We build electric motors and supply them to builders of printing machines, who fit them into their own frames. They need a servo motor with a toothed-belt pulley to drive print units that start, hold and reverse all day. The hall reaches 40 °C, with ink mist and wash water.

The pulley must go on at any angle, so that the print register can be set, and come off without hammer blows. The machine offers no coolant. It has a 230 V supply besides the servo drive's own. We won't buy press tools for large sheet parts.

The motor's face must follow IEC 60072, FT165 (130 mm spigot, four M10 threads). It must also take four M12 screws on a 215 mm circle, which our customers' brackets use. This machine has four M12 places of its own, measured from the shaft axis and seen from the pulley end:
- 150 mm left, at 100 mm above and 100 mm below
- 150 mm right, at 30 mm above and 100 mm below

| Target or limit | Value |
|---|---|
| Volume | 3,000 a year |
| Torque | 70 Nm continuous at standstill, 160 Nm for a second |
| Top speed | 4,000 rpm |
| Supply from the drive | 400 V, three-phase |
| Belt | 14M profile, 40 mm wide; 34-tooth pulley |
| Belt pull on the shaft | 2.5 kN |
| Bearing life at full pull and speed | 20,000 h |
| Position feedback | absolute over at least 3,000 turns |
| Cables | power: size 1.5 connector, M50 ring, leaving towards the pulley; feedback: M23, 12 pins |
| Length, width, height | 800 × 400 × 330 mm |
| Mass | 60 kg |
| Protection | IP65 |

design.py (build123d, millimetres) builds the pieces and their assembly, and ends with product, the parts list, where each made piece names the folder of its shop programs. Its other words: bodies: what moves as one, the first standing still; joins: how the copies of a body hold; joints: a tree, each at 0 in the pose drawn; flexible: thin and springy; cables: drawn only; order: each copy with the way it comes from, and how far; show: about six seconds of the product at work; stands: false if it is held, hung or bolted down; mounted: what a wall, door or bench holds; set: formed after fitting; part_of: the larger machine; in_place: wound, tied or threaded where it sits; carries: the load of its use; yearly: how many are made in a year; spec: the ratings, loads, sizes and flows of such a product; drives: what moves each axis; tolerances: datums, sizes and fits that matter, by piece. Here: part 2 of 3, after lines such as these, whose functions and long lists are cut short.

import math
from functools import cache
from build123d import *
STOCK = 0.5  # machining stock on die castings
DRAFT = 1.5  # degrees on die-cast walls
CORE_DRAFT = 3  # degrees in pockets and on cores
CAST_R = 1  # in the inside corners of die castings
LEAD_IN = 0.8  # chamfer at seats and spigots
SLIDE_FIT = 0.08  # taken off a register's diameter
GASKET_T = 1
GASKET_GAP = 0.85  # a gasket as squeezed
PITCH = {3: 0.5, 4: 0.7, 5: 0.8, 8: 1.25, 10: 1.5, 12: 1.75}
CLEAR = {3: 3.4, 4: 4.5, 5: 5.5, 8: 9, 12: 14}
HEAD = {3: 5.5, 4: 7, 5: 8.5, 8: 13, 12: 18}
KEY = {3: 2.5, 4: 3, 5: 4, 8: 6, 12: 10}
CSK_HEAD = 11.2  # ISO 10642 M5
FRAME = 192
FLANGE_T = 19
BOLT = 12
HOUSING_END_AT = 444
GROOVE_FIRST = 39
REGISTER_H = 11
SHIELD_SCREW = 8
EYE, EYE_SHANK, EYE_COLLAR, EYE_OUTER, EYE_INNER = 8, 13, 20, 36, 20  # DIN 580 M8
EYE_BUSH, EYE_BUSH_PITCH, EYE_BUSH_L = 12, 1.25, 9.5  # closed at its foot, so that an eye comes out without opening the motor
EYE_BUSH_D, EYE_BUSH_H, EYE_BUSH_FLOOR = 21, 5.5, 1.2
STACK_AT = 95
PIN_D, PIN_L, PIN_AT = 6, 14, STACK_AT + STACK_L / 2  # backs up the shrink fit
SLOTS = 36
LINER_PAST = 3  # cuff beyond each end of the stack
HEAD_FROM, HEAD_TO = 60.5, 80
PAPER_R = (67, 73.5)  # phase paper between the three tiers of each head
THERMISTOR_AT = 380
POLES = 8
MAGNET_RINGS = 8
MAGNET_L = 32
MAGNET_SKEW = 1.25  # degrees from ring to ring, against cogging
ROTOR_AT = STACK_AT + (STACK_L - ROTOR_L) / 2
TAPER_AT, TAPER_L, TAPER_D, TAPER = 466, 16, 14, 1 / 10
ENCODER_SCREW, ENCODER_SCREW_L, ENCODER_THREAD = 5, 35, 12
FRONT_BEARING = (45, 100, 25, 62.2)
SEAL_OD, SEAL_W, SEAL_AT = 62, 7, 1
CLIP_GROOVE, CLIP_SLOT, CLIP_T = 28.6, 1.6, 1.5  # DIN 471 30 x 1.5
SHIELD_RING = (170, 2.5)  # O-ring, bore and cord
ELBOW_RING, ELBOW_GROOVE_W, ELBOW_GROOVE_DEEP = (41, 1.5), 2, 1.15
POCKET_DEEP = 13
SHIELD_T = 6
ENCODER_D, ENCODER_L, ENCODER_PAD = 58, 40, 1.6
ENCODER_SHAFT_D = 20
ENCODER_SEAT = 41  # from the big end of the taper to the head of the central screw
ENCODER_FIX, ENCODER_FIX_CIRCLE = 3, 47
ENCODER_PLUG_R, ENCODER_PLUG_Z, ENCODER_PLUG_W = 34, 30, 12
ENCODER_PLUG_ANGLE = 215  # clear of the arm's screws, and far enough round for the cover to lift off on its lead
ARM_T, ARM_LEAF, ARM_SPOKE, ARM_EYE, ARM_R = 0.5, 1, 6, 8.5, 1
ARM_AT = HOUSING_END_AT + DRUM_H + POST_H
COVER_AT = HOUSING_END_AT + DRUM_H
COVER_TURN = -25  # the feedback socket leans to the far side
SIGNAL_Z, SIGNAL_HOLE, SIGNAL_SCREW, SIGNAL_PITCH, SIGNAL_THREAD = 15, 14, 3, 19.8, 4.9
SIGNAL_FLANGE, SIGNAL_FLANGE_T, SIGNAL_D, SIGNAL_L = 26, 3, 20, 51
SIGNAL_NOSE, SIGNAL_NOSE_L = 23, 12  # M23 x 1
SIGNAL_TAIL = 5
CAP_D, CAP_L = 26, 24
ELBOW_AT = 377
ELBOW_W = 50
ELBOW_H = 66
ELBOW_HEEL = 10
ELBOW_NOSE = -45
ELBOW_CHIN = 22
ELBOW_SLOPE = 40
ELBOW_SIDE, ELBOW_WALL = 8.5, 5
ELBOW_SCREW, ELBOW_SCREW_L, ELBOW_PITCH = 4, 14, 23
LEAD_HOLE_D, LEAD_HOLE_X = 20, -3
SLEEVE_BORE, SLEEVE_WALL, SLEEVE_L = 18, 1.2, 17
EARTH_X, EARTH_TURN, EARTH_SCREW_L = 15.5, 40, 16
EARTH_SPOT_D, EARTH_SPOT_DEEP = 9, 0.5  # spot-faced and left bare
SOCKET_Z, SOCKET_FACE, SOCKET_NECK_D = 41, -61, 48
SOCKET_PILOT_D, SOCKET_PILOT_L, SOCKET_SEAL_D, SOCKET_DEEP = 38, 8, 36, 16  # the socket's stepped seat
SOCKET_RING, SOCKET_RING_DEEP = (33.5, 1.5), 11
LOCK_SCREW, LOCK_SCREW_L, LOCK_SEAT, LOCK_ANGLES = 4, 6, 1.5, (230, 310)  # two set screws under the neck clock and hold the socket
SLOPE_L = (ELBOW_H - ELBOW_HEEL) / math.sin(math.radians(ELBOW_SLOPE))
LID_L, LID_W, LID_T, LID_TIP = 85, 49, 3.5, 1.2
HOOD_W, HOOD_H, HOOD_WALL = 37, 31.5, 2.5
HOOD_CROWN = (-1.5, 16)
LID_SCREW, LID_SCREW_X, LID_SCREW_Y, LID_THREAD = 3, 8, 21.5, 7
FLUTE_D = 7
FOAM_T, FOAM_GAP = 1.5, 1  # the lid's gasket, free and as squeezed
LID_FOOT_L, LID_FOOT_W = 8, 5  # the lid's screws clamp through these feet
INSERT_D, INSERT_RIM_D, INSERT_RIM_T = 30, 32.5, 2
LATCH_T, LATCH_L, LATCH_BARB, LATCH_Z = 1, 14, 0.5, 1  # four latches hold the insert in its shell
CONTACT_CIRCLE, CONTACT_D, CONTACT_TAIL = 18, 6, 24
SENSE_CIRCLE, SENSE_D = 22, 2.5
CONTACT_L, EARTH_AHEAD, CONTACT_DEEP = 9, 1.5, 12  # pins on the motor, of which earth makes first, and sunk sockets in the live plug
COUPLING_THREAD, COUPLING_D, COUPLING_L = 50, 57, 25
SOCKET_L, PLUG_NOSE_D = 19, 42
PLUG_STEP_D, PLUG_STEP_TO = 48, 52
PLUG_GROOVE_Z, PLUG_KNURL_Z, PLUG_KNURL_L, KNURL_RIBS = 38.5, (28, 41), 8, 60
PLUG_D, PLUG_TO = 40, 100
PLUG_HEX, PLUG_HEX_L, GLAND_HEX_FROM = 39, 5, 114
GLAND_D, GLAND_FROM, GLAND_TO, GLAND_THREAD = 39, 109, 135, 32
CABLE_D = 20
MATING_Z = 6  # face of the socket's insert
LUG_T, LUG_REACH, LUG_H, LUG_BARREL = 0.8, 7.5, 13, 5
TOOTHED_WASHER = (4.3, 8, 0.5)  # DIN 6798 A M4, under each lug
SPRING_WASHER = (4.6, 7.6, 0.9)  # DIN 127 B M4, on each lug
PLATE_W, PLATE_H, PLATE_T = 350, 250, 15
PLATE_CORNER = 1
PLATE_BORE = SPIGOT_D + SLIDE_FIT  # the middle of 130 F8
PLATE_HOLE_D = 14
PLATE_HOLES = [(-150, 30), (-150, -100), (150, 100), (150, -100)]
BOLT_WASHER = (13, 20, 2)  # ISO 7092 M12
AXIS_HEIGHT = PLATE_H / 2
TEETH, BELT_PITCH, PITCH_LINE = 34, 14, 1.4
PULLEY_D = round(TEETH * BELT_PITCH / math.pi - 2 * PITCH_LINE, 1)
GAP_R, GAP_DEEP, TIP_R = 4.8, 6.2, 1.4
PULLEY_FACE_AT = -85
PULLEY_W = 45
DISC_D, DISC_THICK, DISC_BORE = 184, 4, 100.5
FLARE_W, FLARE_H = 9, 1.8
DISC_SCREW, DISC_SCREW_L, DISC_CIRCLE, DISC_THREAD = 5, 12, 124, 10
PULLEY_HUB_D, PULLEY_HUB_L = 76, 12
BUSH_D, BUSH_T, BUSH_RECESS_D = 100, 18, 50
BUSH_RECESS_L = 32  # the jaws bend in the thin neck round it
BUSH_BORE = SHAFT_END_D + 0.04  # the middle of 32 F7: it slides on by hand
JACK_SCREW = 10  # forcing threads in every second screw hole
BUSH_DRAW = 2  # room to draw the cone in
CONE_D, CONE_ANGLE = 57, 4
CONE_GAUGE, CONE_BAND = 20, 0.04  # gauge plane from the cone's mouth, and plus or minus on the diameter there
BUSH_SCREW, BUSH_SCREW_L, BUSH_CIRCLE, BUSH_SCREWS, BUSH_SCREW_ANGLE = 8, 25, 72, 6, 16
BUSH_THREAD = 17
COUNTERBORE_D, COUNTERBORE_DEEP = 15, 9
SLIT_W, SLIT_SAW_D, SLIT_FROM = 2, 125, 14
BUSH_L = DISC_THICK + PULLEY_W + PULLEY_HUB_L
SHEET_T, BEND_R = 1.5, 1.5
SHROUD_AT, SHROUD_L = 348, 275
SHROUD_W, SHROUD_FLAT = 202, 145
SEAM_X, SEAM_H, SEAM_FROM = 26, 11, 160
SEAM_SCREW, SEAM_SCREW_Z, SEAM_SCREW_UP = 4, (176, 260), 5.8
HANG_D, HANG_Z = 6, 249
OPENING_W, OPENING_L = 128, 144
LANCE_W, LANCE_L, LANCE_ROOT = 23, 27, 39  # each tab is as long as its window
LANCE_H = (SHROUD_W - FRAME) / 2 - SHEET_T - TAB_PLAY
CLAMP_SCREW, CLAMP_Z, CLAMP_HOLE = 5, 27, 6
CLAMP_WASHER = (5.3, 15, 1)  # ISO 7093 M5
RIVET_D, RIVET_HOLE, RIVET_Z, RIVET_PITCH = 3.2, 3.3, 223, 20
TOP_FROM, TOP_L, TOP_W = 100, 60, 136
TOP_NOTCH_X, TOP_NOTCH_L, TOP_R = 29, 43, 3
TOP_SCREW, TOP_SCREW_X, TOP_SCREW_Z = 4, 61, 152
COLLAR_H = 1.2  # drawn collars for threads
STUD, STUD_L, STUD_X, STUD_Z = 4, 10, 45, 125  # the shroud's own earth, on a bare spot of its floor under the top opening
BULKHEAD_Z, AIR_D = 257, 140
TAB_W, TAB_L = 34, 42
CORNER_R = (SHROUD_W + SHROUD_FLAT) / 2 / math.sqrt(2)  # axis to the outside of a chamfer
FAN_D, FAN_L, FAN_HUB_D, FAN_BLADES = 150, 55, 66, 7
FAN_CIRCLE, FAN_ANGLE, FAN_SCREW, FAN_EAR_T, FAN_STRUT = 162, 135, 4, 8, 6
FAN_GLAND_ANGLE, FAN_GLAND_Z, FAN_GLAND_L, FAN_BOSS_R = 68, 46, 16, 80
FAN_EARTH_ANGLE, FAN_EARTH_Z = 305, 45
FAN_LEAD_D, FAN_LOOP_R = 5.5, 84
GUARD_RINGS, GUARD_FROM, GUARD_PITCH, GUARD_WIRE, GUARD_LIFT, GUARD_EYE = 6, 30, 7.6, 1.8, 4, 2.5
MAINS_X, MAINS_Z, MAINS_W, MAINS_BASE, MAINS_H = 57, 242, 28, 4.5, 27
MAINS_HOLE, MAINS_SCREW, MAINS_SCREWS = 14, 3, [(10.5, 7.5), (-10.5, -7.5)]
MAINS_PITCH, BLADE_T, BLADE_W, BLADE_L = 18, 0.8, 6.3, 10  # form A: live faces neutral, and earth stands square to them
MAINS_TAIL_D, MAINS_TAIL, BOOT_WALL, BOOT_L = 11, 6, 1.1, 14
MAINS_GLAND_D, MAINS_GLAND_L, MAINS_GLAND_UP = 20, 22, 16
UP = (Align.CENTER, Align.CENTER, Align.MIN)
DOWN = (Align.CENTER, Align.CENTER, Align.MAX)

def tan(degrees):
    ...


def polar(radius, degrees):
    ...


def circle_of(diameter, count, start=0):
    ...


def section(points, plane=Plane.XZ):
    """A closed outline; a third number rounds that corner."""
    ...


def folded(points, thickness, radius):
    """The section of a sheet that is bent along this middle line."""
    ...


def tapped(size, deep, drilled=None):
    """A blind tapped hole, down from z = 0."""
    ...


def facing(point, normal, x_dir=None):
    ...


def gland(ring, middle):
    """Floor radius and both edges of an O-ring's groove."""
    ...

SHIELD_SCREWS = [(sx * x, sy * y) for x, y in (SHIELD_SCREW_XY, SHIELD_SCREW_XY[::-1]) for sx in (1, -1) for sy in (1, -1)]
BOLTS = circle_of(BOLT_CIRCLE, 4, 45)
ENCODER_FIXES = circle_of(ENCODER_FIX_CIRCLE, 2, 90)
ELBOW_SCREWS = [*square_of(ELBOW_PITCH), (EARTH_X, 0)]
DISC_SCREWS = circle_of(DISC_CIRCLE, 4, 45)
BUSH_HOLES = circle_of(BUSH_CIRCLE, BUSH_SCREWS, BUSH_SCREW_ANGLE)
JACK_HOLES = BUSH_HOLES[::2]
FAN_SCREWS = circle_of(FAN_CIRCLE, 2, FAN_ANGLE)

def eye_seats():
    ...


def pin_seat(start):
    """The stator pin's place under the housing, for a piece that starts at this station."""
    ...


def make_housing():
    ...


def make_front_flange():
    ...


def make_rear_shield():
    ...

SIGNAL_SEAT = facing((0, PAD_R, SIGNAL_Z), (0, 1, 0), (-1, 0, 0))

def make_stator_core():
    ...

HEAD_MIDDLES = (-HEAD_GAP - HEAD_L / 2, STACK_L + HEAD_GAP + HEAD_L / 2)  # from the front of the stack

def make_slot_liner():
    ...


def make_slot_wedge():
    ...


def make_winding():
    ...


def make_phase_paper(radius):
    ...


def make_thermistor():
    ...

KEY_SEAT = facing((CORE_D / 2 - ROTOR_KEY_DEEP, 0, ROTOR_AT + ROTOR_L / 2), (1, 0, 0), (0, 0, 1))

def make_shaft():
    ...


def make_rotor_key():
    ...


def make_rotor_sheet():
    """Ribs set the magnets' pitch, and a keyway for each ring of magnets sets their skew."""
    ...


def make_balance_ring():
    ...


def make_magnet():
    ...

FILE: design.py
def make_shaft_seal():
    shaft, room = FRONT_BEARING[0] / 2, (SEAL_OD - FRONT_BEARING[0]) / 2
    case = [(0.93, 0), (1, 0.1), (1, 0.9), (0.93, 1), (0.76, 1), (0.72, 0.95), (0.72, 0.28)]
    lip = [(0.3, 0.28), (0.25, 0.42), (0.3, 0.56), (0.42, 0.62), (0.42, 0.72), (0.3, 0.95), (0.23, 0.95), (0, 0.72), (0.2, 0.28), (0.22, 0)]
    with BuildPart() as seal:
        revolve(section([(shaft + a * room, b * SEAL_W) for a, b in case] + [(shaft + a * SEAL_W, b * SEAL_W) for a, b in lip]), Axis.Z)
    return seal.part


def make_circlip():
    inner, back, lug, gap = CLIP_GROOVE / 2, 3.5, 5, 4.2
    with BuildPart() as clip:
        with BuildSketch():
            with Locations((0, 0.2 * back)):
                Circle(inner + 0.8 * back)
            Rectangle(gap + 8, 2 * inner, align=(Align.CENTER, Align.MAX))
            Circle(inner + lug, mode=Mode.INTERSECT)
            Circle(inner, mode=Mode.SUBTRACT)
            Rectangle(gap, 2 * inner, align=(Align.CENTER, Align.MAX), mode=Mode.SUBTRACT)
            with Locations((gap, -inner - 2.4), (-gap, -inner - 2.4)):
                Circle(1, mode=Mode.SUBTRACT)
        extrude(amount=CLIP_T)
    return clip.part


def make_o_ring(size):
    with BuildPart() as ring:
        Torus((size[0] + size[1]) / 2, size[1] / 2)
    return ring.part


ENCODER_PLUG = Rot(0, 0, ENCODER_PLUG_ANGLE) * Pos(ENCODER_PLUG_R, 0, ENCODER_PLUG_Z)


def make_encoder_body():
    radius, top = ENCODER_D / 2, ENCODER_PAD + ENCODER_L
    with BuildPart() as body:
        revolve(section([(ENCODER_SHAFT_D / 2 + 0.03, ENCODER_PAD), (radius, ENCODER_PAD), (radius, top / 3), (radius - 1, top / 3), (radius - 1, top, 3), (ENCODER_SHAFT_D / 2 + 0.03, top)]), Axis.Z)
        with Locations(*ENCODER_FIXES):
            Cylinder(4, 2 * ENCODER_PAD, align=UP)
            Cylinder(ENCODER_FIX / 2, 8, align=UP, mode=Mode.SUBTRACT)
        with Locations(ENCODER_PLUG):
            Box(14, ENCODER_PLUG_W, 8)  # keyed plug of the lead
    return body.part


def make_encoder_shaft():
    radius, cone = ENCODER_SHAFT_D / 2, TAPER_L + 1
    with BuildPart() as shaft:
        revolve(section([(TAPER_D / 2, 0), (radius, 0), (radius, ENCODER_SEAT), (CLEAR[ENCODER_SCREW] / 2, ENCODER_SEAT), (CLEAR[ENCODER_SCREW] / 2, cone), ((TAPER_D - cone * TAPER) / 2, cone)]), Axis.Z)
    return shaft.part


# Power connector

SLOPE_WAY = Vector(*polar(1, -ELBOW_SLOPE)).rotate(Axis.X, 90)  # down the sloping face
SLOPE = Plane(Vector(ELBOW_W / 2, 0, ELBOW_HEEL) - SLOPE_WAY * SLOPE_L / 2, SLOPE_WAY, SLOPE_WAY.cross(Vector(0, 1, 0)))
SOCKET_SEAT = facing((SOCKET_FACE, 0, SOCKET_Z), (-1, 0, 0), (0, -1, 0))
SOCKET_BORES = [(SOCKET_PILOT_D, 0, SOCKET_PILOT_L), (SOCKET_SEAL_D, SOCKET_PILOT_L, SOCKET_DEEP)]  # diameter, and depth of mouth and floor
SHELL_END = STOCK - SOCKET_DEEP
LOCK_SEATS = [facing((*polar(SOCKET_PILOT_D / 2 - LOCK_SEAT, angle), -SOCKET_PILOT_L / 2), (*polar(1, angle), 0)) for angle in LOCK_ANGLES]
LID_SCREWS = [(LID_SCREW_X, LID_SCREW_Y), (LID_SCREW_X, -LID_SCREW_Y)]


@cache
def elbow_room():
    """The hollow, drawn out upward."""
    front, back, heel = ELBOW_NOSE + ELBOW_SIDE - 0.5, ELBOW_WALL - ELBOW_W / 2, ELBOW_W / 2 - ELBOW_WALL
    chin, top, lean = ELBOW_CHIN + 2, 2 * ELBOW_H, tan(DRAFT)
    outline = [
        (front - top * lean, top), (front, chin + back - front, 3), (back, chin, 3), (back + chin * lean, ELBOW_WALL, 1.2),
        (heel, ELBOW_WALL, 1.2), (heel + top * lean, top),
    ]
    with BuildPart() as room:
        extrude(section(outline), amount=ELBOW_W, both=True)
        with BuildSketch():
            Rectangle(4 * ELBOW_W, ELBOW_W - 2 * ELBOW_SIDE)
        extrude(amount=top, taper=-1.1, mode=Mode.INTERSECT)
    return room.part


@cache
def elbow_pin():
    """The core of the socket's bore."""
    pilot, seal, length = SOCKET_PILOT_D / 2 - STOCK / 2, SOCKET_SEAL_D / 2 - STOCK / 2, ELBOW_WALL - ELBOW_W / 2 - SOCKET_FACE
    step, lean = SOCKET_PILOT_L - STOCK, tan(DRAFT)
    with BuildPart() as pin:
        with Locations(SOCKET_SEAT * Pos(0, 0, -length)):
            Cone(seal - length * lean, seal - step * lean, length - step, align=UP)
        with Locations(SOCKET_SEAT * Pos(0, 0, -step)):
            Cone(pilot - step * lean, pilot + lean, step + 1, align=UP)
    return pin.part


@cache
def elbow_outside():
    half, rise = ELBOW_W / 2, (STOCK + ELBOW_W / 2 * tan(1)) / math.cos(math.radians(ELBOW_SLOPE))
    crest = half - (ELBOW_H - ELBOW_HEEL - rise) / tan(ELBOW_SLOPE)
    foot = -STOCK - half * tan(1)
    outline = [(-half, foot), (half, foot), (half, ELBOW_HEEL + rise), (crest, ELBOW_H), (ELBOW_NOSE, ELBOW_H), (ELBOW_NOSE, ELBOW_CHIN - half - ELBOW_NOSE), (-half, ELBOW_CHIN)]
    with BuildPart() as outside:
        with Locations(SOCKET_SEAT * Pos(0, 0, STOCK)):
            Cylinder(SOCKET_NECK_D / 2, 2 - half - SOCKET_FACE, align=DOWN)
        split(bisect_by=SLOPE, keep=Keep.BOTTOM)
        extrude(section(outline), amount=half, both=True, taper=1)
    return outside.part


@cache
def elbow_casting():
    with BuildPart() as casting:
        add(elbow_outside())
        add(elbow_room(), mode=Mode.SUBTRACT)
        add(elbow_pin(), mode=Mode.SUBTRACT)
    return casting.part


def make_connector_elbow():
    with BuildPart() as elbow:
        add(elbow_casting())
        split(bisect_by=Plane.XY)
        split(bisect_by=SLOPE, keep=Keep.BOTTOM)
        split(bisect_by=Plane(SOCKET_SEAT), keep=Keep.BOTTOM)
        for size, mouth, deep in SOCKET_BORES:
            with Locations(SOCKET_SEAT * Pos(0, 0, -mouth)):
                Cylinder(size / 2, deep - mouth, align=DOWN, mode=Mode.SUBTRACT)
                Cone(size / 2, size / 2 + LEAD_IN * tan(30), LEAD_IN, align=DOWN, mode=Mode.SUBTRACT)
        with Locations(*[SOCKET_SEAT * seat for seat in LOCK_SEATS]):
            Cylinder(LOCK_SCREW / 2, LOCK_SCREW_L + 1, align=UP, mode=Mode.SUBTRACT)
        with Locations((EARTH_X, 0, ELBOW_WALL - EARTH_SPOT_DEEP)):
            Cylinder(EARTH_SPOT_D / 2, ELBOW_WALL, align=UP, mode=Mode.SUBTRACT)
        with Locations(SLOPE):
            with Locations(*LID_SCREWS):
                add(tapped(LID_SCREW, LID_THREAD), mode=Mode.SUBTRACT)
        with Locations((LEAD_HOLE_X, 0)):
            Cylinder(LEAD_HOLE_D / 2, ELBOW_WALL + 2, align=UP, mode=Mode.SUBTRACT)
        with Locations(*ELBOW_SCREWS):
            Cylinder(CLEAR[ELBOW_SCREW] / 2, ELBOW_WALL + 2, align=UP, mode=Mode.SUBTRACT)
        with BuildSketch():  # the O-ring lies outside all six holes, and the foot seats on metal
            Circle(ELBOW_RING[0] / 2 + ELBOW_GROOVE_W)
            Circle(ELBOW_RING[0] / 2, mode=Mode.SUBTRACT)
        extrude(amount=ELBOW_GROOVE_DEEP, mode=Mode.SUBTRACT)
    return elbow.part


def hood(inset, low):
    """The lid's wedge: its top lies level and its back stands upright on the elbow."""
    top, front, back = HOOD_H - inset, HOOD_CROWN[0] + inset * tan(ELBOW_SLOPE / 2), HOOD_CROWN[1] - inset * tan(45 - ELBOW_SLOPE / 2)
    outline = [(front - (top - low) / tan(ELBOW_SLOPE), low), (back + (top - low) * tan(ELBOW_SLOPE), low), (back, top, 1.5), (front, top, 1.5)]
    with BuildPart() as wedge:
        extrude(section(outline), amount=HOOD_W, both=True)
        with BuildSketch(Plane.XY.offset(low)):
            Rectangle(2 * LID_L, HOOD_W - 2 * inset - 2 * low * tan(CORE_DRAFT))
        extrude(amount=2 * HOOD_H, taper=CORE_DRAFT, mode=Mode.INTERSECT)
    return wedge.part


@cache
def lid_casting():
    with BuildPart() as casting:
        add(hood(0, LID_T - 1))
        with Locations(*[(x, y, LID_T - 1) for x, y in LID_SCREWS]):
            Cone(FLUTE_D / 2, FLUTE_D / 2 + HOOD_H * tan(CORE_DRAFT + 1), HOOD_H, align=UP, mode=Mode.SUBTRACT)
        with BuildSketch():
            RectangleRounded(LID_L, LID_W, 2)
        extrude(amount=LID_T, taper=CORE_DRAFT)
        fillet(casting.faces().filter_by(Plane.XY).sort_by(Axis.Z)[1].inner_wires()[0].edges(), 0.6)
        add(hood(HOOD_WALL, 0), mode=Mode.SUBTRACT)
        fillet([e for e in casting.edges(Select.LAST) if e.center().Z > 1 and abs(e.center().Y) > 1], CAST_R)
        split(bisect_by=Plane((-LID_L / 2, 0, LID_TIP), z_dir=(-tan(ELBOW_SLOPE), 0, 1)), keep=Keep.BOTTOM)  # the upper edge lies level
        with BuildSketch():
            with Locations(*LID_SCREWS):
                SlotOverall(LID_FOOT_L, LID_FOOT_W)
        extrude(amount=-FOAM_GAP, taper=CORE_DRAFT)
    return casting.part


def make_connector_lid():
    with BuildPart() as lid:
        add(lid_casting())
        with Locations(*LID_SCREWS):
            Hole(CLEAR[LID_SCREW] / 2)
    return lid.part


def make_lid_gasket():
    with BuildPart() as gasket:
        with BuildSketch():
            RectangleRounded(LID_L, LID_W + 1, 2)
            RectangleRounded(LID_L - 8, HOOD_W - 2 * HOOD_WALL, 2, mode=Mode.SUBTRACT)
            with Locations(*[(x, y + math.copysign(LID_FOOT_W / 2, y)) for x, y in LID_SCREWS]):
                RectangleRounded(LID_FOOT_L + 0.5, 2 * LID_FOOT_W, LID_FOOT_W / 2, mode=Mode.SUBTRACT)
        extrude(amount=FOAM_T)
    return gasket.part


def make_lead_sleeve():
    with BuildPart() as sleeve:  # keeps the leads off the edges of their hole
        Cylinder(SLEEVE_BORE / 2 + SLEEVE_WALL, SLEEVE_L, align=DOWN)
        Hole(SLEEVE_BORE / 2)
    return sleeve.part


CONTACTS = circle_of(CONTACT_CIRCLE, 4, 45)  # earth, U, V, W
SENSE_CONTACTS = circle_of(SENSE_CIRCLE, 4)  # thermistor left and right; the brake's pair is unused


def make_power_socket_shell():
    thread, nose, bore = COUPLING_THREAD / 2, PLUG_NOSE_D / 2, INSERT_D / 2 + 0.05
    pilot, seal, step = (SOCKET_PILOT_D - SLIDE_FIT) / 2, (SOCKET_SEAL_D - SLIDE_FIT) / 2, STOCK - SOCKET_PILOT_L
    floor, low, high = gland(SOCKET_RING, -SOCKET_RING_DEEP)
    spigot = [(bore, SHELL_END), (seal - STOCK, SHELL_END), (seal, SHELL_END + STOCK), (seal, low), (floor, low), (floor, high), (seal, high), (seal, step), (pilot, step), (pilot, 0)]
    catch = [(bore, MATING_Z), (bore, LATCH_Z + 3), (bore + LATCH_BARB, LATCH_Z + 3), (bore + LATCH_BARB, LATCH_Z), (bore, LATCH_Z)]
    with BuildPart() as shell:
        revolve(section([*spigot, (thread, 0), (thread, SOCKET_L), (nose + 0.5, SOCKET_L), (nose, SOCKET_L - 0.5), (nose, MATING_Z), *catch]), Axis.Z)
        with Locations((0, nose, MATING_Z)):
            Box(3, 3, SOCKET_L - MATING_Z - 2, align=UP)  # key
        with Locations((0, bore, SHELL_END)):
            Box(3.2, 2.6, INSERT_RIM_T + 0.2, align=UP, mode=Mode.SUBTRACT)  # keyway of the insert
        with Locations(*LOCK_SEATS):
            Cylinder(CLEAR[LOCK_SCREW] / 2, LOCK_SCREW_L, align=UP, mode=Mode.SUBTRACT)
    return shell.part


def make_power_socket_insert():
    body, rim, root = INSERT_D / 2, INSERT_RIM_D / 2, MATING_Z - LATCH_L
    core, hook = body - LATCH_T - 2 * LATCH_BARB, LATCH_Z + 0.1
    latch = [(body, hook), (body + LATCH_BARB, hook), (body + LATCH_BARB, hook + 0.7), (body, hook + 2.7), (body, MATING_Z), (body - LATCH_T, MATING_Z), (body - LATCH_T, root)]
    with BuildPart() as insert:  # goes in from behind, through the open lid
        revolve(section([(0, SHELL_END - INSERT_RIM_T), (rim, SHELL_END - INSERT_RIM_T), (rim, SHELL_END), (body, SHELL_END), *latch, (core, root), (core, MATING_Z), (0, MATING_Z)]), Axis.Z)
        with BuildSketch(Plane.XY.offset(root)):
            with PolarLocations(core + 0.2, 4, 45):
                Rectangle(body, body, align=(Align.MIN, Align.CENTER))
        extrude(amount=LATCH_L, mode=Mode.SUBTRACT)
        with Locations((0, body, SHELL_END)):
            Box(3, 2.4, INSERT_RIM_T, align=UP)
        with Locations((0, 0, MATING_Z)):
            for spots, size in ((CONTACTS, CONTACT_D), (SENSE_CONTACTS, SENSE_D)):
                with Locations(*spots):
                    Cylinder(size / 2, MATING_Z + CONTACT_TAIL, align=DOWN)  # crimp barrels
                    Cylinder(0.3 * size - 0.02, CONTACT_L, align=UP)  # pins, inside the shell
            with Locations(CONTACTS[0]):
                Cylinder(0.3 * CONTACT_D - 0.02, CONTACT_L + EARTH_AHEAD, align=UP)
    return insert.part


def make_plug_body():
    nose, step, body, bore = PLUG_NOSE_D / 2 - 0.1, PLUG_STEP_D / 2, PLUG_D / 2, INSERT_D / 2
    ring_end = COUPLING_L + 1
    outline = [
        (bore, MATING_Z + 0.5), (nose, MATING_Z + 0.5), (nose, SOCKET_L), (step, SOCKET_L), (step, ring_end - 3), (nose, ring_end - 3), (nose, ring_end + 1),
        (step, ring_end + 1), (step, PLUG_STEP_TO - 2), (body, PLUG_STEP_TO + 1), (body, PLUG_TO), (GLAND_THREAD / 2, PLUG_TO), (GLAND_THREAD / 2, GLAND_TO - 12),
        (CABLE_D / 2 + 3, GLAND_TO - 12), (CABLE_D / 2 + 3, PLUG_TO - 4), (bore, PLUG_TO - 4),
    ]
    with BuildPart() as plug:
        revolve(section(outline), Axis.Z)
        with Locations((0, 0, PLUG_GROOVE_Z)):
            Torus(step + 0.6, 1.8, mode=Mode.SUBTRACT)
        with Locations(*[(0, 0, z) for z in PLUG_KNURL_Z]):
            with PolarLocations(step + 0.3, KNURL_RIBS):
                Box(1, 1, PLUG_KNURL_L, rotation=(0, 0, 45), align=UP, mode=Mode.SUBTRACT)  # two knurled bands
        with BuildSketch(Plane.XY.offset(PLUG_TO)):
            RegularPolygon(PLUG_HEX / 2, 6, major_radius=False, rotation=30)
            Circle(PLUG_HEX / 2 + 2.3, mode=Mode.INTERSECT)
            Circle(GLAND_THREAD / 2 - 1, mode=Mode.SUBTRACT)
        extrude(amount=PLUG_HEX_L)
        with Locations((0, nose, MATING_Z)):
            Box(3.3, 3.3, SOCKET_L - MATING_Z - 1, align=UP, mode=Mode.SUBTRACT)  # keyway
    return plug.part


def make_plug_insert():
    with BuildPart() as insert:
        with Locations((0, 0, MATING_Z + 0.5)):
            Cylinder(INSERT_D / 2, 30, align=UP)
            for spots, size in ((CONTACTS, CONTACT_D), (SENSE_CONTACTS, SENSE_D)):
                with Locations(*spots):
                    Cylinder(0.3 * size, CONTACT_DEEP, align=UP, mode=Mode.SUBTRACT)
    return insert.part


def make_coupling_ring():
    outer, thread, lip, end = COUPLING_D / 2, COUPLING_THREAD / 2, PLUG_NOSE_D / 2 + 0.2, COUPLING_L + 1
    with BuildPart() as ring:
        revolve(section([(thread, 1), (outer - 2, 1), (outer - 1.2, 2), (outer - 1.2, 7), (outer, 8), (outer, end - 1), (outer - 1, end), (lip, end), (lip, end - 3), (thread, end - 3)]), Axis.Z)
        with Locations((0, 0, 9)):
            with PolarLocations(outer + 0.2, KNURL_RIBS):
                Box(1, 1, COUPLING_L - 10, rotation=(0, 0, 45), align=UP, mode=Mode.SUBTRACT)  # knurl
    return ring.part


def make_gland_nut():
    outer, thread, mouth = GLAND_D / 2, GLAND_THREAD / 2, CABLE_D / 2 + 3
    with BuildPart() as nut:
        revolve(section([(thread, GLAND_FROM), (outer, GLAND_FROM), (outer, GLAND_TO, 5), (mouth, GLAND_TO), (mouth, GLAND_TO - 2), (thread, GLAND_TO - 5)]), Axis.Z)
        with BuildSketch(Plane.XY.offset(GLAND_HEX_FROM)):
            RegularPolygon(PLUG_HEX / 2 + 0.2, 6, major_radius=False)
            Circle(PLUG_HEX / 2 + 2.3, mode=Mode.INTERSECT)
            Circle(outer - 1, mode=Mode.SUBTRACT)
        extrude(amount=PLUG_HEX_L)
    return nut.part


def make_gland_seal():
    with BuildPart() as seal:
        with Locations((0, 0, GLAND_TO - 1)):
            Cylinder(CABLE_D / 2 + 3, 22, align=DOWN)
        Hole(CABLE_D / 2)
    return seal.part


def make_earth_lug():
    with BuildPart() as lug:  # ring terminal, its barrel bent upright
        with BuildSketch():
            Circle(4)
            Rectangle(LUG_REACH + LUG_BARREL / 2, 4, align=(Align.MAX, Align.CENTER))
            Circle(2.15, mode=Mode.SUBTRACT)
        extrude(amount=LUG_T)
        with Locations((-LUG_REACH, 0, LUG_T)):
            Cylinder(LUG_BARREL / 2, LUG_H - LUG_T, align=UP)
    return lug.part


# Feedback socket


def make_feedback_socket():
    barrel, nose = SIGNAL_D / 2, SIGNAL_NOSE / 2
    tail, neck = SIGNAL_HOLE / 2 - 0.2, SIGNAL_L - SIGNAL_NOSE_L
    with BuildPart() as socket:
        with BuildSketch():
            RectangleRounded(SIGNAL_FLANGE, SIGNAL_FLANGE, 3)
            with GridLocations(SIGNAL_PITCH, SIGNAL_PITCH, 2, 2):
                Circle(CLEAR[SIGNAL_SCREW] / 2, mode=Mode.SUBTRACT)
        extrude(amount=SIGNAL_FLANGE_T)
        revolve(section([(0, -SIGNAL_TAIL), (tail, -SIGNAL_TAIL), (tail, 1), (barrel, 1), (barrel, neck), (nose, neck), (nose, SIGNAL_L), (barrel, SIGNAL_L), (barrel - 0.5, neck + 2), (0, neck + 2)]), Axis.Z)
        with Locations((0, 0, neck + 2)):
            with Locations(*circle_of(13, 9), *circle_of(5, 3)):
                Cylinder(0.5, 7, align=UP)  # twelve pins
    return socket.part


def make_feedback_gasket():
    with BuildPart() as gasket:
        with BuildSketch():
            RectangleRounded(SIGNAL_FLANGE, SIGNAL_FLANGE, 3)
            Circle(SIGNAL_HOLE / 2, mode=Mode.SUBTRACT)
            with GridLocations(SIGNAL_PITCH, SIGNAL_PITCH, 2, 2):
                Circle(CLEAR[SIGNAL_SCREW] / 2, mode=Mode.SUBTRACT)
        extrude(amount=GASKET_T)
    return gasket.part


def make_feedback_cap():
    outer, grip = CAP_D / 2, SIGNAL_NOSE_L - 2
    with BuildPart() as cap:
        revolve(section([(SIGNAL_NOSE / 2, -grip), (outer + 0.7, -grip), (outer + 0.7, 4 - grip), (outer, 5 - grip), (outer, CAP_L - grip, 2), (0, CAP_L - grip), (0, CAP_L - grip - 2), (SIGNAL_D / 2, CAP_L - grip - 2), (SIGNAL_D / 2, 0), (SIGNAL_NOSE / 2, 0)]), Axis.Z)
    return cap.part


# Mounting plate and pulley


def make_mounting_plate():
    with BuildPart() as plate:
        Box(PLATE_W, PLATE_H, PLATE_T, align=DOWN)
        chamfer(plate.edges().filter_by(Axis.Z), PLATE_CORNER)
        Hole(PLATE_BORE / 2)
        chamfer(plate.edges().filter_by(GeomType.CIRCLE).sort_by(Axis.Z)[-1], LEAD_IN)
        with Locations(*BOLTS):
            Hole(BOLT / 2)
        with Locations(*PLATE_HOLES):
            Hole(PLATE_HOLE_D / 2)
    return plate.part


RECESS_L = BUSH_T + BUSH_DRAW - DISC_THICK  # depth of the bush's recess in the pulley
PULLEY_L = PULLEY_W + PULLEY_HUB_L


def cone_radius(past):
    return CONE_D / 2 - past * tan(CONE_ANGLE)


@cache
def pulley_section():
    tip, centre = PULLEY_D / 2, PULLEY_D / 2 - GAP_DEEP + GAP_R
    with BuildSketch() as teeth:
        Circle(tip)
        with PolarLocations(centre, TEETH, 180 / TEETH):
            Circle(GAP_R, mode=Mode.SUBTRACT)
        fillet([v for v in teeth.vertices() if math.hypot(v.X, v.Y) > tip - 0.01 and abs(v.Y) > 0.01], TIP_R)
    return teeth.sketch

def pulley_outline():
    """The bore from the front, and the hub from the rear."""
    recess, pilot, hub = BUSH_D / 2 + STOCK, (DISC_BORE - 0.4) / 2, PULLEY_HUB_D / 2
    bore = [(recess + STOCK, 0), (recess, STOCK), (recess, RECESS_L), (CONE_D / 2 + STOCK, RECESS_L), (cone_radius(STOCK), RECESS_L + STOCK), (cone_radius(PULLEY_L - RECESS_L), PULLEY_L)]
    step = PULLEY_W + DISC_THICK
    return bore, [(hub - LEAD_IN, PULLEY_L), (hub, PULLEY_L - LEAD_IN), (hub, step), (pilot - STOCK, step), (pilot, step - STOCK), (pilot, PULLEY_W)]


def cone_gauge():
    return f"d {2 * cone_radius(CONE_GAUGE):.2f} +-{CONE_BAND}"


def make_pulley():
    bore, hub = pulley_outline()
    with BuildPart() as pulley:
        extrude(pulley_section(), amount=PULLEY_W)
        revolve(section([(0, PULLEY_L), *hub, (0, PULLEY_W)]), Axis.Z)
        revolve(section([(0, 0), *bore, (0, PULLEY_L)]), Axis.Z, mode=Mode.SUBTRACT)
        with Locations(*[facing((x, y, 0), (0, 0, -1)) for x, y in DISC_SCREWS], *[(x, y, PULLEY_W) for x, y in DISC_SCREWS]):
            add(tapped(DISC_SCREW, DISC_THREAD), mode=Mode.SUBTRACT)
        with Locations(*[facing((x, y, RECESS_L), (0, 0, -1)) for x, y in BUSH_HOLES]):
            add(tapped(BUSH_SCREW, BUSH_THREAD), mode=Mode.SUBTRACT)
            Cone(0, JACK_SCREW / 2, JACK_SCREW / 2, align=DOWN, mode=Mode.SUBTRACT)  # a forcing screw's tip bears here, clear of the thread
    return pulley.part


def make_pulley_flange():
    bore, outer = DISC_BORE / 2, DISC_D / 2
    with BuildPart() as flange:  # z = 0 lies on the teeth; the rim is flared to lead the belt in
        revolve(section([(bore, 0), (outer - FLARE_W, 0), (outer, FLARE_H), (outer, DISC_THICK), (bore, DISC_THICK)]), Axis.Z)
        with Locations(*[(x, y, DISC_THICK) for x, y in DISC_SCREWS]):
            CounterSinkHole(CLEAR[DISC_SCREW] / 2, CSK_HEAD / 2, counter_sink_angle=90)
    return flange.part


def bush_outline():
    """The cone from its small end, and the bore from the face."""
    seat, bore, recess = BUSH_T + BUSH_DRAW, BUSH_BORE / 2, BUSH_RECESS_D / 2
    cone = [(cone_radius(BUSH_L - seat) - STOCK, BUSH_L), (cone_radius(BUSH_L - seat - STOCK), BUSH_L - STOCK), (cone_radius(-BUSH_DRAW), BUSH_T), (BUSH_D / 2, BUSH_T)]
    return cone, [(recess + STOCK, 0), (recess, STOCK), (recess, BUSH_RECESS_L), (bore, BUSH_RECESS_L), (bore, BUSH_L - LEAD_IN), (bore + LEAD_IN, BUSH_L)]


def make_clamping_bush():
    cone, bore = bush_outline()
    with BuildPart() as bush:
        revolve(section([*cone, (BUSH_D / 2, STOCK), (BUSH_D / 2 - STOCK, 0), *bore]), Axis.Z)
        with Locations(*[facing((x, y, 0), (0, 0, -1)) for x, y in BUSH_HOLES]):
            CounterBoreHole(CLEAR[BUSH_SCREW] / 2, COUNTERBORE_D / 2, COUNTERBORE_DEEP, BUSH_T)
        with Locations(*JACK_HOLES):
            Cylinder(JACK_SCREW / 2, BUSH_T, align=UP, mode=Mode.SUBTRACT)
        with Locations(*[facing((0, 0, SLIT_FROM + SLIT_SAW_D / 2), way) for way in ((1, 0, 0), (0, 1, 0))]):
            Cylinder(SLIT_SAW_D / 2, SLIT_W, mode=Mode.SUBTRACT)  # four jaws close on the shaft
    return bush.part


# Blower


def shroud_line(side):
    """Middle line of one half, from the seam on top to the welded seam below; side is -1 for the near half."""
    wide = (SHROUD_W - SHEET_T) / 2
    flat = SHROUD_FLAT / 2 - SHEET_T / 2 * tan(22.5)
    seam = SEAM_X + side * SHEET_T / 2
    return [(seam, SHROUD_W / 2 + SEAM_H), (seam, wide), (side * flat, wide), (side * wide, flat), (side * wide, -flat), (side * flat, -wide), (-SEAM_X, -wide)]


def rivet_places():
    return [facing((*polar(CORNER_R, angle), RIVET_Z), (*polar(1, angle), 0), (0, 0, 1)) * Pos(0, way * RIVET_PITCH / 2, 0) for angle in (45, 135, 225, 315) for way in (1, -1)]


def seam_outline():
    """One flange of the seam, as seen from the side: along the shroud, and up from its top."""
    low = BEND_R + 1
    return [(SEAM_FROM, -SHEET_T), (SEAM_FROM, low), (SEAM_FROM + SEAM_H - low, SEAM_H), (SHROUD_L - SEAM_H + low, SEAM_H), (SHROUD_L, low), (SHROUD_L, -SHEET_T)]


def shroud_threads(side):
    """Tapped collars in the top: size, x and z."""
    mains = [(MAINS_SCREW, MAINS_X + y, MAINS_Z + x) for x, y in MAINS_SCREWS]
    return [(TOP_SCREW, side * TOP_SCREW_X, TOP_SCREW_Z), *(mains if side > 0 else [])]


STUD_SEAT = facing((STUD_X, -SHROUD_W / 2, STUD_Z), (0, 1, 0), (0, 0, -1))


def make_shroud_half(side):
    top, zone = SHROUD_W / 2, BEND_R + SHEET_T
    sheet, shelf = top - SHEET_T / 2, top - SHEET_T / 2 - LANCE_H
    step = [(sheet, LANCE_ROOT + 2), (sheet, LANCE_ROOT), (shelf, LANCE_ROOT - LANCE_H), (shelf, LANCE_ROOT - LANCE_L + LANCE_H * tan(22.5))]
    tab = Plane.XZ * folded([(side * x, z) for x, z in step], SHEET_T, SHEET_T / 4)
    seam_side = Plane((SEAM_X, top, 0), (0, 0, 1), (-1, 0, 0))
    with BuildPart() as flange_waste:
        with Locations((SEAM_X, top - SHEET_T, 0)):
            Box(2 * zone, 2 * SEAM_H, SHROUD_L, align=(Align.CENTER, Align.MIN, Align.MIN))
        extrude(section(seam_outline(), seam_side), amount=zone, both=True, mode=Mode.SUBTRACT)
    with BuildPart() as half:
        extrude(folded(shroud_line(side), SHEET_T, BEND_R), amount=SHROUD_L, dir=(0, 0, 1))
        add(flange_waste.part, mode=Mode.SUBTRACT)
        with Locations((0, top, 0)):
            Box(OPENING_W, 4 * SEAM_H, 2 * OPENING_L, mode=Mode.SUBTRACT)  # clears both connectors
        for y in (GROOVE_FIRST, -GROOVE_FIRST):
            with Locations((side * top, y, LANCE_ROOT)):
                Box(4 * SHEET_T, LANCE_W, LANCE_L, align=DOWN, mode=Mode.SUBTRACT)
            extrude(Pos(0, y) * tab, amount=LANCE_W / 2, both=True)
            with Locations(facing((side * top, y, CLAMP_Z), (side, 0, 0))):
                Cylinder(CLAMP_HOLE / 2, 2 * LANCE_H, align=DOWN, mode=Mode.SUBTRACT)
        with Locations(seam_side):
            with Locations(*[(z, SEAM_SCREW_UP) for z in SEAM_SCREW_Z]):
                Cylinder(CLEAR[SEAM_SCREW] / 2, 2 * zone, mode=Mode.SUBTRACT)
            with Locations((HANG_Z, SEAM_SCREW_UP)):
                Cylinder(HANG_D / 2, 2 * zone, mode=Mode.SUBTRACT)  # hangs by this for coating
        with Locations(*rivet_places()):
            Cylinder(RIVET_HOLE / 2, 4 * SHEET_T, mode=Mode.SUBTRACT)
        for size, x, z in shroud_threads(side):
            with Locations(facing((x, top, z), (0, 1, 0))):
                Cylinder((size + SHEET_T) / 2, SHEET_T + COLLAR_H, align=DOWN)
                Cylinder(size / 2, SHEET_T + COLLAR_H, align=DOWN, mode=Mode.SUBTRACT)
        with Locations(facing((MAINS_X, top, MAINS_Z), (0, 1, 0))):
            Cylinder(MAINS_HOLE / 2, 4 * SHEET_T, mode=Mode.SUBTRACT)
        with Locations(STUD_SEAT):
            Cylinder(STUD / 2, 4 * SHEET_T, mode=Mode.SUBTRACT)
    return half.part


def make_shroud_near():
    return make_shroud_half(-1)


def make_shroud_far():
    return make_shroud_half(1)


TAB_OUT = CORNER_R - SHEET_T  # the tabs lie on the inside of the chamfers
TAB_ROOT = TAB_OUT - SHEET_T - BEND_R


@cache
def bulkhead_face():
    width = SHROUD_W - 2 * SHEET_T - 0.6
    with BuildSketch() as face:
        Rectangle(width, width)
        Rectangle(2 * TAB_ROOT, 2 * TAB_ROOT, rotation=45, mode=Mode.INTERSECT)
        Circle(AIR_D / 2, mode=Mode.SUBTRACT)
        with Locations(*FAN_SCREWS):
            Circle(CLEAR[FAN_SCREW] / 2, mode=Mode.SUBTRACT)
    return face.sketch


def make_bulkhead():
    line = [(TAB_ROOT - 1, SHEET_T / 2), (TAB_OUT - SHEET_T / 2, SHEET_T / 2), (TAB_OUT - SHEET_T / 2, -TAB_L)]
    with BuildPart() as tab:
        extrude(Plane.XZ * folded(line, SHEET_T, BEND_R), amount=TAB_W / 2, both=True)
    with BuildPart() as bulkhead:
        extrude(bulkhead_face(), amount=SHEET_T)
        with PolarLocations(0, 4, 45):
            add(tab.part)
        with Locations(*[Pos(0, 0, -BULKHEAD_Z) * place for place in rivet_places()]):
            Cylinder(RIVET_HOLE / 2, 6 * SHEET_T, mode=Mode.SUBTRACT)
    return bulkhead.part


TOP_SCREWS = [(TOP_SCREW_Z - TOP_FROM, side * TOP_SCREW_X) for side in (-1, 1)]


def make_cover_plate():
    half = TOP_W / 2
    outline = [(0, -half, TOP_R), (TOP_L, -half, TOP_R), (TOP_L, half, TOP_R), (TOP_NOTCH_L, half, TOP_R), (TOP_NOTCH_L, TOP_NOTCH_X, TOP_R), (0, TOP_NOTCH_X, TOP_R)]
    with BuildPart() as plate:
        extrude(section(outline, Plane.XY), amount=SHEET_T)
        with Locations(*TOP_SCREWS):
            Hole(CLEAR[TOP_SCREW] / 2)
    return plate.part


FAN_GLAND = facing((*polar(FAN_BOSS_R, FAN_GLAND_ANGLE), -FAN_GLAND_Z), (*polar(1, FAN_GLAND_ANGLE - 90), 0), (*polar(1, FAN_GLAND_ANGLE), 0))
FAN_EARTH = facing((*polar(FAN_BOSS_R, FAN_EARTH_ANGLE), -FAN_EARTH_Z), (*polar(1, FAN_EARTH_ANGLE), 0), (0, 0, -1))


def make_fan_frame():
    outer, duct = FAN_D / 2, AIR_D / 2
    with BuildPart() as frame:  # hangs from the bulkhead at z = 0
        revolve(section([(duct, 0), (outer, 0), (outer, -3), (duct + 2, -6), (duct + 2, 6 - FAN_L), (outer, 3 - FAN_L), (outer, -FAN_L), (duct, -FAN_L)]), Axis.Z)
        with BuildSketch():
            SlotCenterToCenter(FAN_CIRCLE, 12, rotation=FAN_ANGLE)
            Circle(duct, mode=Mode.SUBTRACT)
            with Locations(*FAN_SCREWS):
                Circle(FAN_SCREW / 2, mode=Mode.SUBTRACT)
        extrude(amount=-FAN_EAR_T)
        with BuildSketch():
            Circle(FAN_HUB_D / 2)
            with PolarLocations(duct / 2, 3, FAN_GLAND_ANGLE):
                Rectangle(duct + 2, FAN_STRUT)
        extrude(amount=-FAN_STRUT)
        with Locations(FAN_GLAND):
            Cylinder(FAN_LEAD_D, FAN_GLAND_L)  # the sheathed lead leaves the potted motor here
            Box(FAN_BOSS_R - duct - 1, 8, FAN_GLAND_L - 4, align=(Align.MAX, Align.CENTER, Align.CENTER))
        with Locations(FAN_EARTH):
            Cylinder(5, FAN_BOSS_R - duct - 1, align=DOWN)  # earth boss
            Cylinder(FAN_SCREW / 2, 8, align=DOWN, mode=Mode.SUBTRACT)
        Cylinder(4, FAN_L - 12, align=DOWN)  # bearing tube
    return frame.part


def make_fan_rotor():
    high, low, tip = -FAN_STRUT - 0.5, 3 - FAN_L, AIR_D / 2 - 1.5
    middle, tall = (high + low) / 2, high - low - 8
    with BuildPart() as blade:
        for radius, lean in ((FAN_HUB_D / 2 - 4, 60), (tip + 2, 38)):
            half = tall / math.sin(math.radians(lean)) / 2 * 0.9
            with BuildSketch(Plane((radius, 0, middle), (0, *polar(1, lean)), (1, 0, 0))):
                with BuildLine():
                    ThreePointArc((-half, 0), (0, half * 0.14 + 1.5), (half, 0))
                    ThreePointArc((half, 0), (0, half * 0.14), (-half, 0))
                make_face()
        loft()
        Cylinder(tip, 4 * FAN_L, mode=Mode.INTERSECT)
    with BuildPart() as rotor:
        revolve(section([(0, low), (FAN_HUB_D / 2, low, 4), (FAN_HUB_D / 2, high), (4.03, high), (4.03, 11 - FAN_L), (0, 11 - FAN_L)]), Axis.Z)
        with PolarLocations(0, FAN_BLADES):
            add(blade.part)
    return rotor.part


def make_fan_guard():
    wire, spoke = GUARD_WIRE / 2, GUARD_WIRE / 2 + 0.2
    level, foot, eye = GUARD_LIFT + GUARD_WIRE - 0.3, AIR_D / 2 + 5, FAN_CIRCLE / 2 - 3.5
    with BuildPart() as arm:
        with BuildLine() as path:
            FilletPolyline((GUARD_FROM / 2, 0, level), (foot, 0, level), (foot, 0, 0), radius=2.5)
        with BuildSketch(Plane.YZ.offset(GUARD_FROM / 2)):
            with Locations((0, level)):
                Circle(spoke)
        sweep(path=path.line)
    with BuildPart() as bar:
        with BuildLine() as path:
            FilletPolyline((-eye, 0, spoke + 0.1), (2.5 - eye, 0, spoke + 0.1), (7 - eye, 0, level), (eye - 7, 0, level), (eye - 2.5, 0, spoke + 0.1), (eye, 0, spoke + 0.1), radius=2)
        with BuildSketch(Plane.YZ.offset(-eye)):
            with Locations((0, spoke + 0.1)):
                Circle(spoke - 0.05)
        sweep(path=path.line)
    with BuildPart() as guard:
        with Locations((0, 0, GUARD_LIFT)):
            for k in range(GUARD_RINGS):
                Torus(GUARD_FROM + k * GUARD_PITCH, wire, rotation=(0, 0, 20))
        with PolarLocations(0, 4):
            add(arm.part)
        add(bar.part, rotation=(0, 0, FAN_ANGLE))
        with Locations(*FAN_SCREWS):
            Cylinder(4.5, GUARD_EYE, align=UP)
            Hole(CLEAR[FAN_SCREW] / 2)
    return guard.part


MAINS_BLADES = [Rot(0, 0, angle) * Pos(MAINS_PITCH / 2, 0) for angle in (90, 270, 180)]  # live, neutral, earth


def make_blower_socket():
    with BuildPart() as socket:
        with BuildSketch():
            RectangleRounded(MAINS_W, MAINS_W, 2)
        extrude(amount=MAINS_BASE)
        Cylinder(MAINS_TAIL_D / 2, MAINS_TAIL, align=DOWN)  # solder tags below the sheet
        with Locations((0, 0, MAINS_BASE)):
            with Locations(*MAINS_BLADES):
                Box(BLADE_T, BLADE_W, BLADE_L, align=UP)
            Cylinder(MAINS_SCREW / 2, 7, align=DOWN, mode=Mode.SUBTRACT)
            with Locations(*MAINS_SCREWS):
                CounterBoreHole(CLEAR[MAINS_SCREW] / 2, 3, 3)
    return socket.part


def make_blower_boot():
    wide, narrow, knee = MAINS_TAIL_D / 2 + 0.02, FAN_LEAD_D / 2 + 0.02, -MAINS_TAIL - 1
    inside = [(wide, 0), (wide, knee), (narrow, knee - 3), (narrow, -BOOT_L)]
    with BuildPart() as boot:  # seals the tags and grips the sheath; it passes the sheet's hole
        revolve(section([*inside, (narrow + BOOT_WALL, -BOOT_L), (narrow + BOOT_WALL, knee - 3.5), (wide + BOOT_WALL, knee - 0.5), (wide + BOOT_WALL, 0)]), Axis.Z)
    return boot.part


def make_blower_gasket(under_socket):
    with BuildPart() as gasket:
        with BuildSketch():
            RectangleRounded(MAINS_W + 1, MAINS_W + 1, 2.5)
            if under_socket:
                Circle(MAINS_HOLE / 2, mode=Mode.SUBTRACT)
                with Locations(*MAINS_SCREWS):
                    Circle(CLEAR[MAINS_SCREW] / 2, mode=Mode.SUBTRACT)
            else:
                Circle(CLEAR[MAINS_SCREW] / 2, mode=Mode.SUBTRACT)
                with Locations(*MAINS_BLADES):
                    Rectangle(BLADE_T + 0.4, BLADE_W + 0.4, mode=Mode.SUBTRACT)
        extrude(amount=GASKET_T)
    return gasket.part


def make_blower_plug():
    mouth = -MAINS_W / 2 - MAINS_GLAND_L
    with BuildPart() as plug:
        Box(MAINS_W - 1, MAINS_W - 1, MAINS_H, align=UP)
        fillet(plug.edges().filter_by(Axis.Z) + plug.edges().group_by(Axis.Z)[-1], 2.5)
        with BuildSketch(Plane.YZ.offset(mouth + 8)):
            with Locations((0, MAINS_GLAND_UP)):
                Circle(MAINS_GLAND_D / 2)
        extrude(amount=MAINS_GLAND_L - 6)
        with BuildSketch(Plane.YZ.offset(mouth)):
            with Locations((0, MAINS_GLAND_UP)):
                RegularPolygon(MAINS_GLAND_D / 2 - 0.5, 6, major_radius=False, rotation=30)
        extrude(amount=6)
        with Locations(facing((mouth, 0, MAINS_GLAND_UP), (1, 0, 0))):
            Cylinder(MAINS_GLAND_D / 2 - 2, 10, align=UP)
            Cylinder(5, 14, align=UP, mode=Mode.SUBTRACT)
        with Locations(*[facing((0, way * (MAINS_W - 1) / 2, MAINS_H / 2 + 2), (0, way, 0), (1, 0, 0)) for way in (1, -1)]):
            Box(18, 14, 1, mode=Mode.SUBTRACT)  # label fields
        with Locations(*MAINS_BLADES):
            Box(BLADE_T + 0.1, BLADE_W + 0.1, BLADE_L + 1, align=UP, mode=Mode.SUBTRACT)
        with Locations((0, 0, MAINS_H)):
            CounterBoreHole(CLEAR[MAINS_SCREW] / 2, 3.5, 3)
    return plug.part


# Standard parts


@cache
def make_cap_screw(size, length):
    tip = min(0.6, 0.7 * PITCH[size])
    with BuildPart() as screw:
        revolve(section([(0, -length), (size / 2 - tip, -length), (size / 2, tip - length), (size / 2, 0), (HEAD[size] / 2, 0), (HEAD[size] / 2, 0.9 * size), (HEAD[size] / 2 - 0.09 * size, size), (0, size)]), Axis.Z)
        with BuildSketch(Plane.XY.offset(size)):
            RegularPolygon(KEY[size] / 2, 6, major_radius=False)
        extrude(amount=-0.55 * size, mode=Mode.SUBTRACT)
    return screw.part


def make_countersunk_screw(size, length):
    with BuildPart() as screw:
        revolve(section([(0, -length), (size / 2 - 0.5, -length), (size / 2, 0.5 - length), (size / 2, (size - CSK_HEAD) / 2), (CSK_HEAD / 2, 0), (0, 0)]), Axis.Z)
        with BuildSketch():
            RegularPolygon(1.5, 6, major_radius=False)
        extrude(amount=-2.2, mode=Mode.SUBTRACT)
    return screw.part


def make_hex_screw(size, length, flats=8, high=3.5):
    with BuildPart() as screw:
        with BuildSketch():
            RegularPolygon(flats / 2, 6, major_radius=False)
        extrude(amount=high)
        revolve(section([(0, 0), (flats, 0), (flats, high - flats / 2 * tan(30)), (flats / 2, high), (0, high)]), Axis.Z, mode=Mode.INTERSECT)
        revolve(section([(0, -length), (size / 2 - 0.6, -length), (size / 2, 0.6 - length), (size / 2, 0), (0, 0)]), Axis.Z)
    return screw.part


def make_nut(size, flats=7, high=3.2):
    with BuildPart() as nut:
        with BuildSketch():
            RegularPolygon(flats / 2, 6, major_radius=False)
            Circle(size / 2, mode=Mode.SUBTRACT)
        extrude(amount=high)
    return nut.part


def make_washer(size):
    with BuildPart() as washer:
        Cylinder(size[1] / 2, size[2], align=UP)
        Hole(size[0] / 2)
    return washer.part


def make_toothed_washer(size):
    with BuildPart() as washer:  # pressed flat
        add(make_washer(size))
        with PolarLocations(size[1] / 2, 14):
            Box(1.8, 0.3, 4 * size[2], mode=Mode.SUBTRACT)
    return washer.part


def make_spring_washer(size):
    with BuildPart() as washer:  # pressed flat
        add(make_washer(size))
        with Locations(Location((size[1] / 2, 0, size[2] / 2), (30, 0, 0))):
            Box(size[1] / 2, 0.3, 4 * size[2], mode=Mode.SUBTRACT)
    return washer.part


def make_set_screw(size, length):
    tip = 0.7 * PITCH[size]
    with BuildPart() as screw:
        revolve(section([(0, -length), (size / 2 - tip, -length), (size / 2, tip - length), (size / 2, 0), (0, 0)]), Axis.Z)
        with BuildSketch():
            RegularPolygon(size / 4, 6, major_radius=False)
        extrude(amount=-0.6 * size, mode=Mode.SUBTRACT)
    return screw.part


def make_dowel(size, length):
    with BuildPart() as dowel:
        Cylinder(size / 2, length, align=UP)
        chamfer(dowel.edges().filter_by(GeomType.CIRCLE), 0.1 * size)
    return dowel.part


def make_stud(size, length):
    with BuildPart() as stud:  # self-clinching, its head flush with the sheet
        Cylinder(size / 2, length, align=UP)
        chamfer(stud.edges().filter_by(GeomType.CIRCLE).sort_by(Axis.Z)[-1], 0.12 * size)
    return stud.part


def make_slot_nut():
    half = [(2.4, 0.8), (2.4, 0), (4, 0), (4, -2.4), (2.7, -3.7)]
    with BuildPart() as nut:
        extrude(section(half + [(-y, z) for y, z in half[::-1]], Plane.YZ.offset(-4)), amount=11.5, dir=(1, 0, 0))
        with Locations((5.9, 0, -3.5)):
            Sphere(1)  # sprung ball
        Hole(CLAMP_SCREW / 2)
    return nut.part


def make_rivet():
    shank, back = RIVET_D / 2, -2 * SHEET_T
    with BuildPart() as rivet:  # as set
        revolve(section([(0, 0.2), (1, 0.2), (1, 1.1), (2.2, 0.9), (3.2, 0.4), (3.2, 0), (shank, 0), (shank, back), (2.3, back), (2.3, back - 1.5), (shank, back - 3), (0, back - 3)]), Axis.Z)
    return rivet.part


def make_eye_bush():
    shank, collar, floor = EYE_BUSH / 2, EYE_BUSH_D / 2, EYE_BUSH_FLOOR - EYE_BUSH_L
    with BuildPart() as bush:
        revolve(section([(0, -EYE_BUSH_L), (shank - LEAD_IN, -EYE_BUSH_L), (shank, LEAD_IN - EYE_BUSH_L), (shank, 0), (collar, 0), (collar, EYE_BUSH_H), (EYE / 2, EYE_BUSH_H), (EYE / 2, floor), (0, floor)]), Axis.Z)
    return bush.part


def make_eye_bolt():
    wire = (EYE_OUTER - EYE_INNER) / 2
    with BuildPart() as bolt:
        revolve(section([(0, -EYE_SHANK), (EYE / 2 - 0.7, -EYE_SHANK), (EYE / 2, 0.7 - EYE_SHANK), (EYE / 2, 0), (EYE_COLLAR / 2, 0), (EYE_COLLAR / 2, 2.7), (2.2, 6), (0, 6)]), Axis.Z)
        with Locations(Location((0, 0, EYE_OUTER / 2 + 0.1), (90, 0, 0))):
            Torus((EYE_OUTER - wire) / 2, wire / 2)
    return bolt.part


# Places in the product: y runs along the axis to the blower, and the near side faces +x


def on_axis(station, turn=0):
    return facing((0, station, AXIS_HEIGHT), (0, 1, 0), (-1, 0, 0)) * Rot(0, 0, turn)


def on_top(station, across, height):
    return Pos(-across, station, AXIS_HEIGHT + height) * Rot(0, 0, 90)


FLIP = Rot(0, 180, 0)
AT_HOUSING = on_axis(FLANGE_T)
AT_SHIELD = on_axis(HOUSING_END_AT)
AT_COVER = on_axis(COVER_AT, COVER_TURN)
AT_SIGNAL = AT_COVER * SIGNAL_SEAT * Pos(0, 0, GASKET_GAP)
AT_ENCODER = on_axis(ARM_AT + ARM_T)
AT_ELBOW = on_top(ELBOW_AT, 0, FRAME / 2)
AT_LID = AT_ELBOW * Location(SLOPE) * Pos(0, 0, FOAM_GAP)
AT_SOCKET = AT_ELBOW * SOCKET_SEAT
AT_SHROUD = on_axis(SHROUD_AT)
AT_FAN = on_axis(SHROUD_AT + BULKHEAD_Z)
AT_EARTHS = [AT_ELBOW * Pos(EARTH_X, 0, ELBOW_WALL - EARTH_SPOT_DEEP) * Rot(0, 0, EARTH_TURN), AT_FAN * FAN_EARTH, AT_SHROUD * STUD_SEAT * Pos(0, 0, SHEET_T)]
AT_LUGS = [place * Pos(0, 0, TOOTHED_WASHER[2]) for place in AT_EARTHS]  # in the elbow, on the fan and in the shroud
ON_LUG = Pos(0, 0, LUG_T + SPRING_WASHER[2])
AT_LOCKS = [AT_SOCKET * seat for seat in LOCK_SEATS]
AT_TOP = on_top(SHROUD_AT + TOP_FROM, 0, SHROUD_W / 2)
AT_MAINS = on_top(SHROUD_AT + MAINS_Z, MAINS_X, SHROUD_W / 2 + GASKET_GAP)
AT_MAINS_PLUG = AT_MAINS * Pos(0, 0, MAINS_BASE + GASKET_GAP)
AT_PULLEY = on_axis(PULLEY_FACE_AT + DISC_THICK)
AT_FLANGES = [AT_PULLEY * FLIP, AT_PULLEY * Pos(0, 0, PULLEY_W)]
AT_CLAMPS = [AT_SHROUD * facing((side * FRAME / 2, y, CLAMP_Z), (side, 0, 0), (0, 0, -1)) for side in (-1, 1) for y in (GROOVE_FIRST, -GROOVE_FIRST)]
AT_SEAMS = [AT_SHROUD * facing((SEAM_X - SHEET_T, SHROUD_W / 2 + SEAM_SCREW_UP, z), (-1, 0, 0), (0, 0, 1)) for z in SEAM_SCREW_Z]
AT_EYES = [AT_HOUSING * seat for seat in eye_seats()]
AT_RIVETS = [AT_SHROUD * place for place in rivet_places()]
SLOT_ANGLES = [360 / SLOTS * k for k in range(SLOTS)]
MAGNET_PLACES = [(ROTOR_AT + ring * MAGNET_L, 360 / POLES * pole + ring * MAGNET_SKEW) for ring in range(MAGNET_RINGS) for pole in range(POLES)]
SQUEEZE = Pos(0, 0, -(GASKET_T + GASKET_GAP) / 2)  # a gasket's place under the piece that presses it

if __name__ == "__main__":
    sheet, magnet, liner, wedge = make_rotor_sheet(), make_magnet(), make_slot_liner(), make_slot_wedge()
    balance_ring, shield_ring, pulley_flange, lug = make_balance_ring(), make_o_ring(SHIELD_RING), make_pulley_flange(), make_earth_lug()
    eye, eye_bush, bolt_washer, clamp_washer = make_eye_bolt(), make_eye_bush(), make_washer(BOLT_WASHER), make_washer(CLAMP_WASHER)
    flange_screw, clamp_screw = make_countersunk_screw(DISC_SCREW, DISC_SCREW_L), make_hex_screw(CLAMP_SCREW, 8)
    nut, slot_nut, rivet, lock_screw = make_nut(SEAM_SCREW), make_slot_nut(), make_rivet(), make_set_screw(LOCK_SCREW, LOCK_SCREW_L)
    toothed_washer, spring_washer = make_toothed_washer(TOOTHED_WASHER), make_spring_washer(SPRING_WASHER)
    inner_paper, outer_paper = make_phase_paper(PAPER_R[0]), make_phase_paper(PAPER_R[1])
    assembly = Compound(children=[
        AT_HOUSING * make_housing(),  # Housing-1
        on_axis(0) * make_front_flange(),  # Front flange-1
        AT_SHIELD * make_rear_shield(),  # Rear shield-1
        *[on_axis(POCKET_DEEP) * Pos(x, y) * FLIP * make_cap_screw(SHIELD_SCREW, 20) for x, y in SHIELD_SCREWS],  # Flange screw
        *[AT_SHIELD * Pos(x, y, SHIELD_T) * make_cap_screw(SHIELD_SCREW, 20) for x, y in SHIELD_SCREWS],  # Shield screw
        *[on_axis(at) * shield_ring for at in (FLANGE_T + REGISTER_H / 2, HOUSING_END_AT - REGISTER_H / 2)],  # Shield O-ring
        *[place * eye_bush for place in AT_EYES],  # Eye bush, thread lock
        *[place * Pos(0, 0, EYE_BUSH_H) * eye for place in AT_EYES],  # Lifting eye
        on_axis(STACK_AT) * make_stator_core(),  # Stator core-1
        on_axis(0) * pin_seat(0) * make_dowel(PIN_D, PIN_L),  # Stator pin-1
        *[on_axis(STACK_AT - LINER_PAST, angle) * liner for angle in SLOT_ANGLES],  # Slot liner
        *[on_axis(STACK_AT - LINER_PAST, angle) * wedge for angle in SLOT_ANGLES],  # Slot wedge
        on_axis(STACK_AT) * make_winding(),  # Stator winding-1
        *[on_axis(STACK_AT + z) * inner_paper for z in HEAD_MIDDLES],  # Inner phase paper
        *[on_axis(STACK_AT + z) * outer_paper for z in HEAD_MIDDLES],  # Outer phase paper
        on_top(THERMISTOR_AT, 0, HEAD_TO) * make_thermistor(),  # Thermistor-1
        on_axis(0) * make_shaft(),  # Shaft-1
        on_axis(0) * KEY_SEAT * make_rotor_key(),  # Rotor key-1
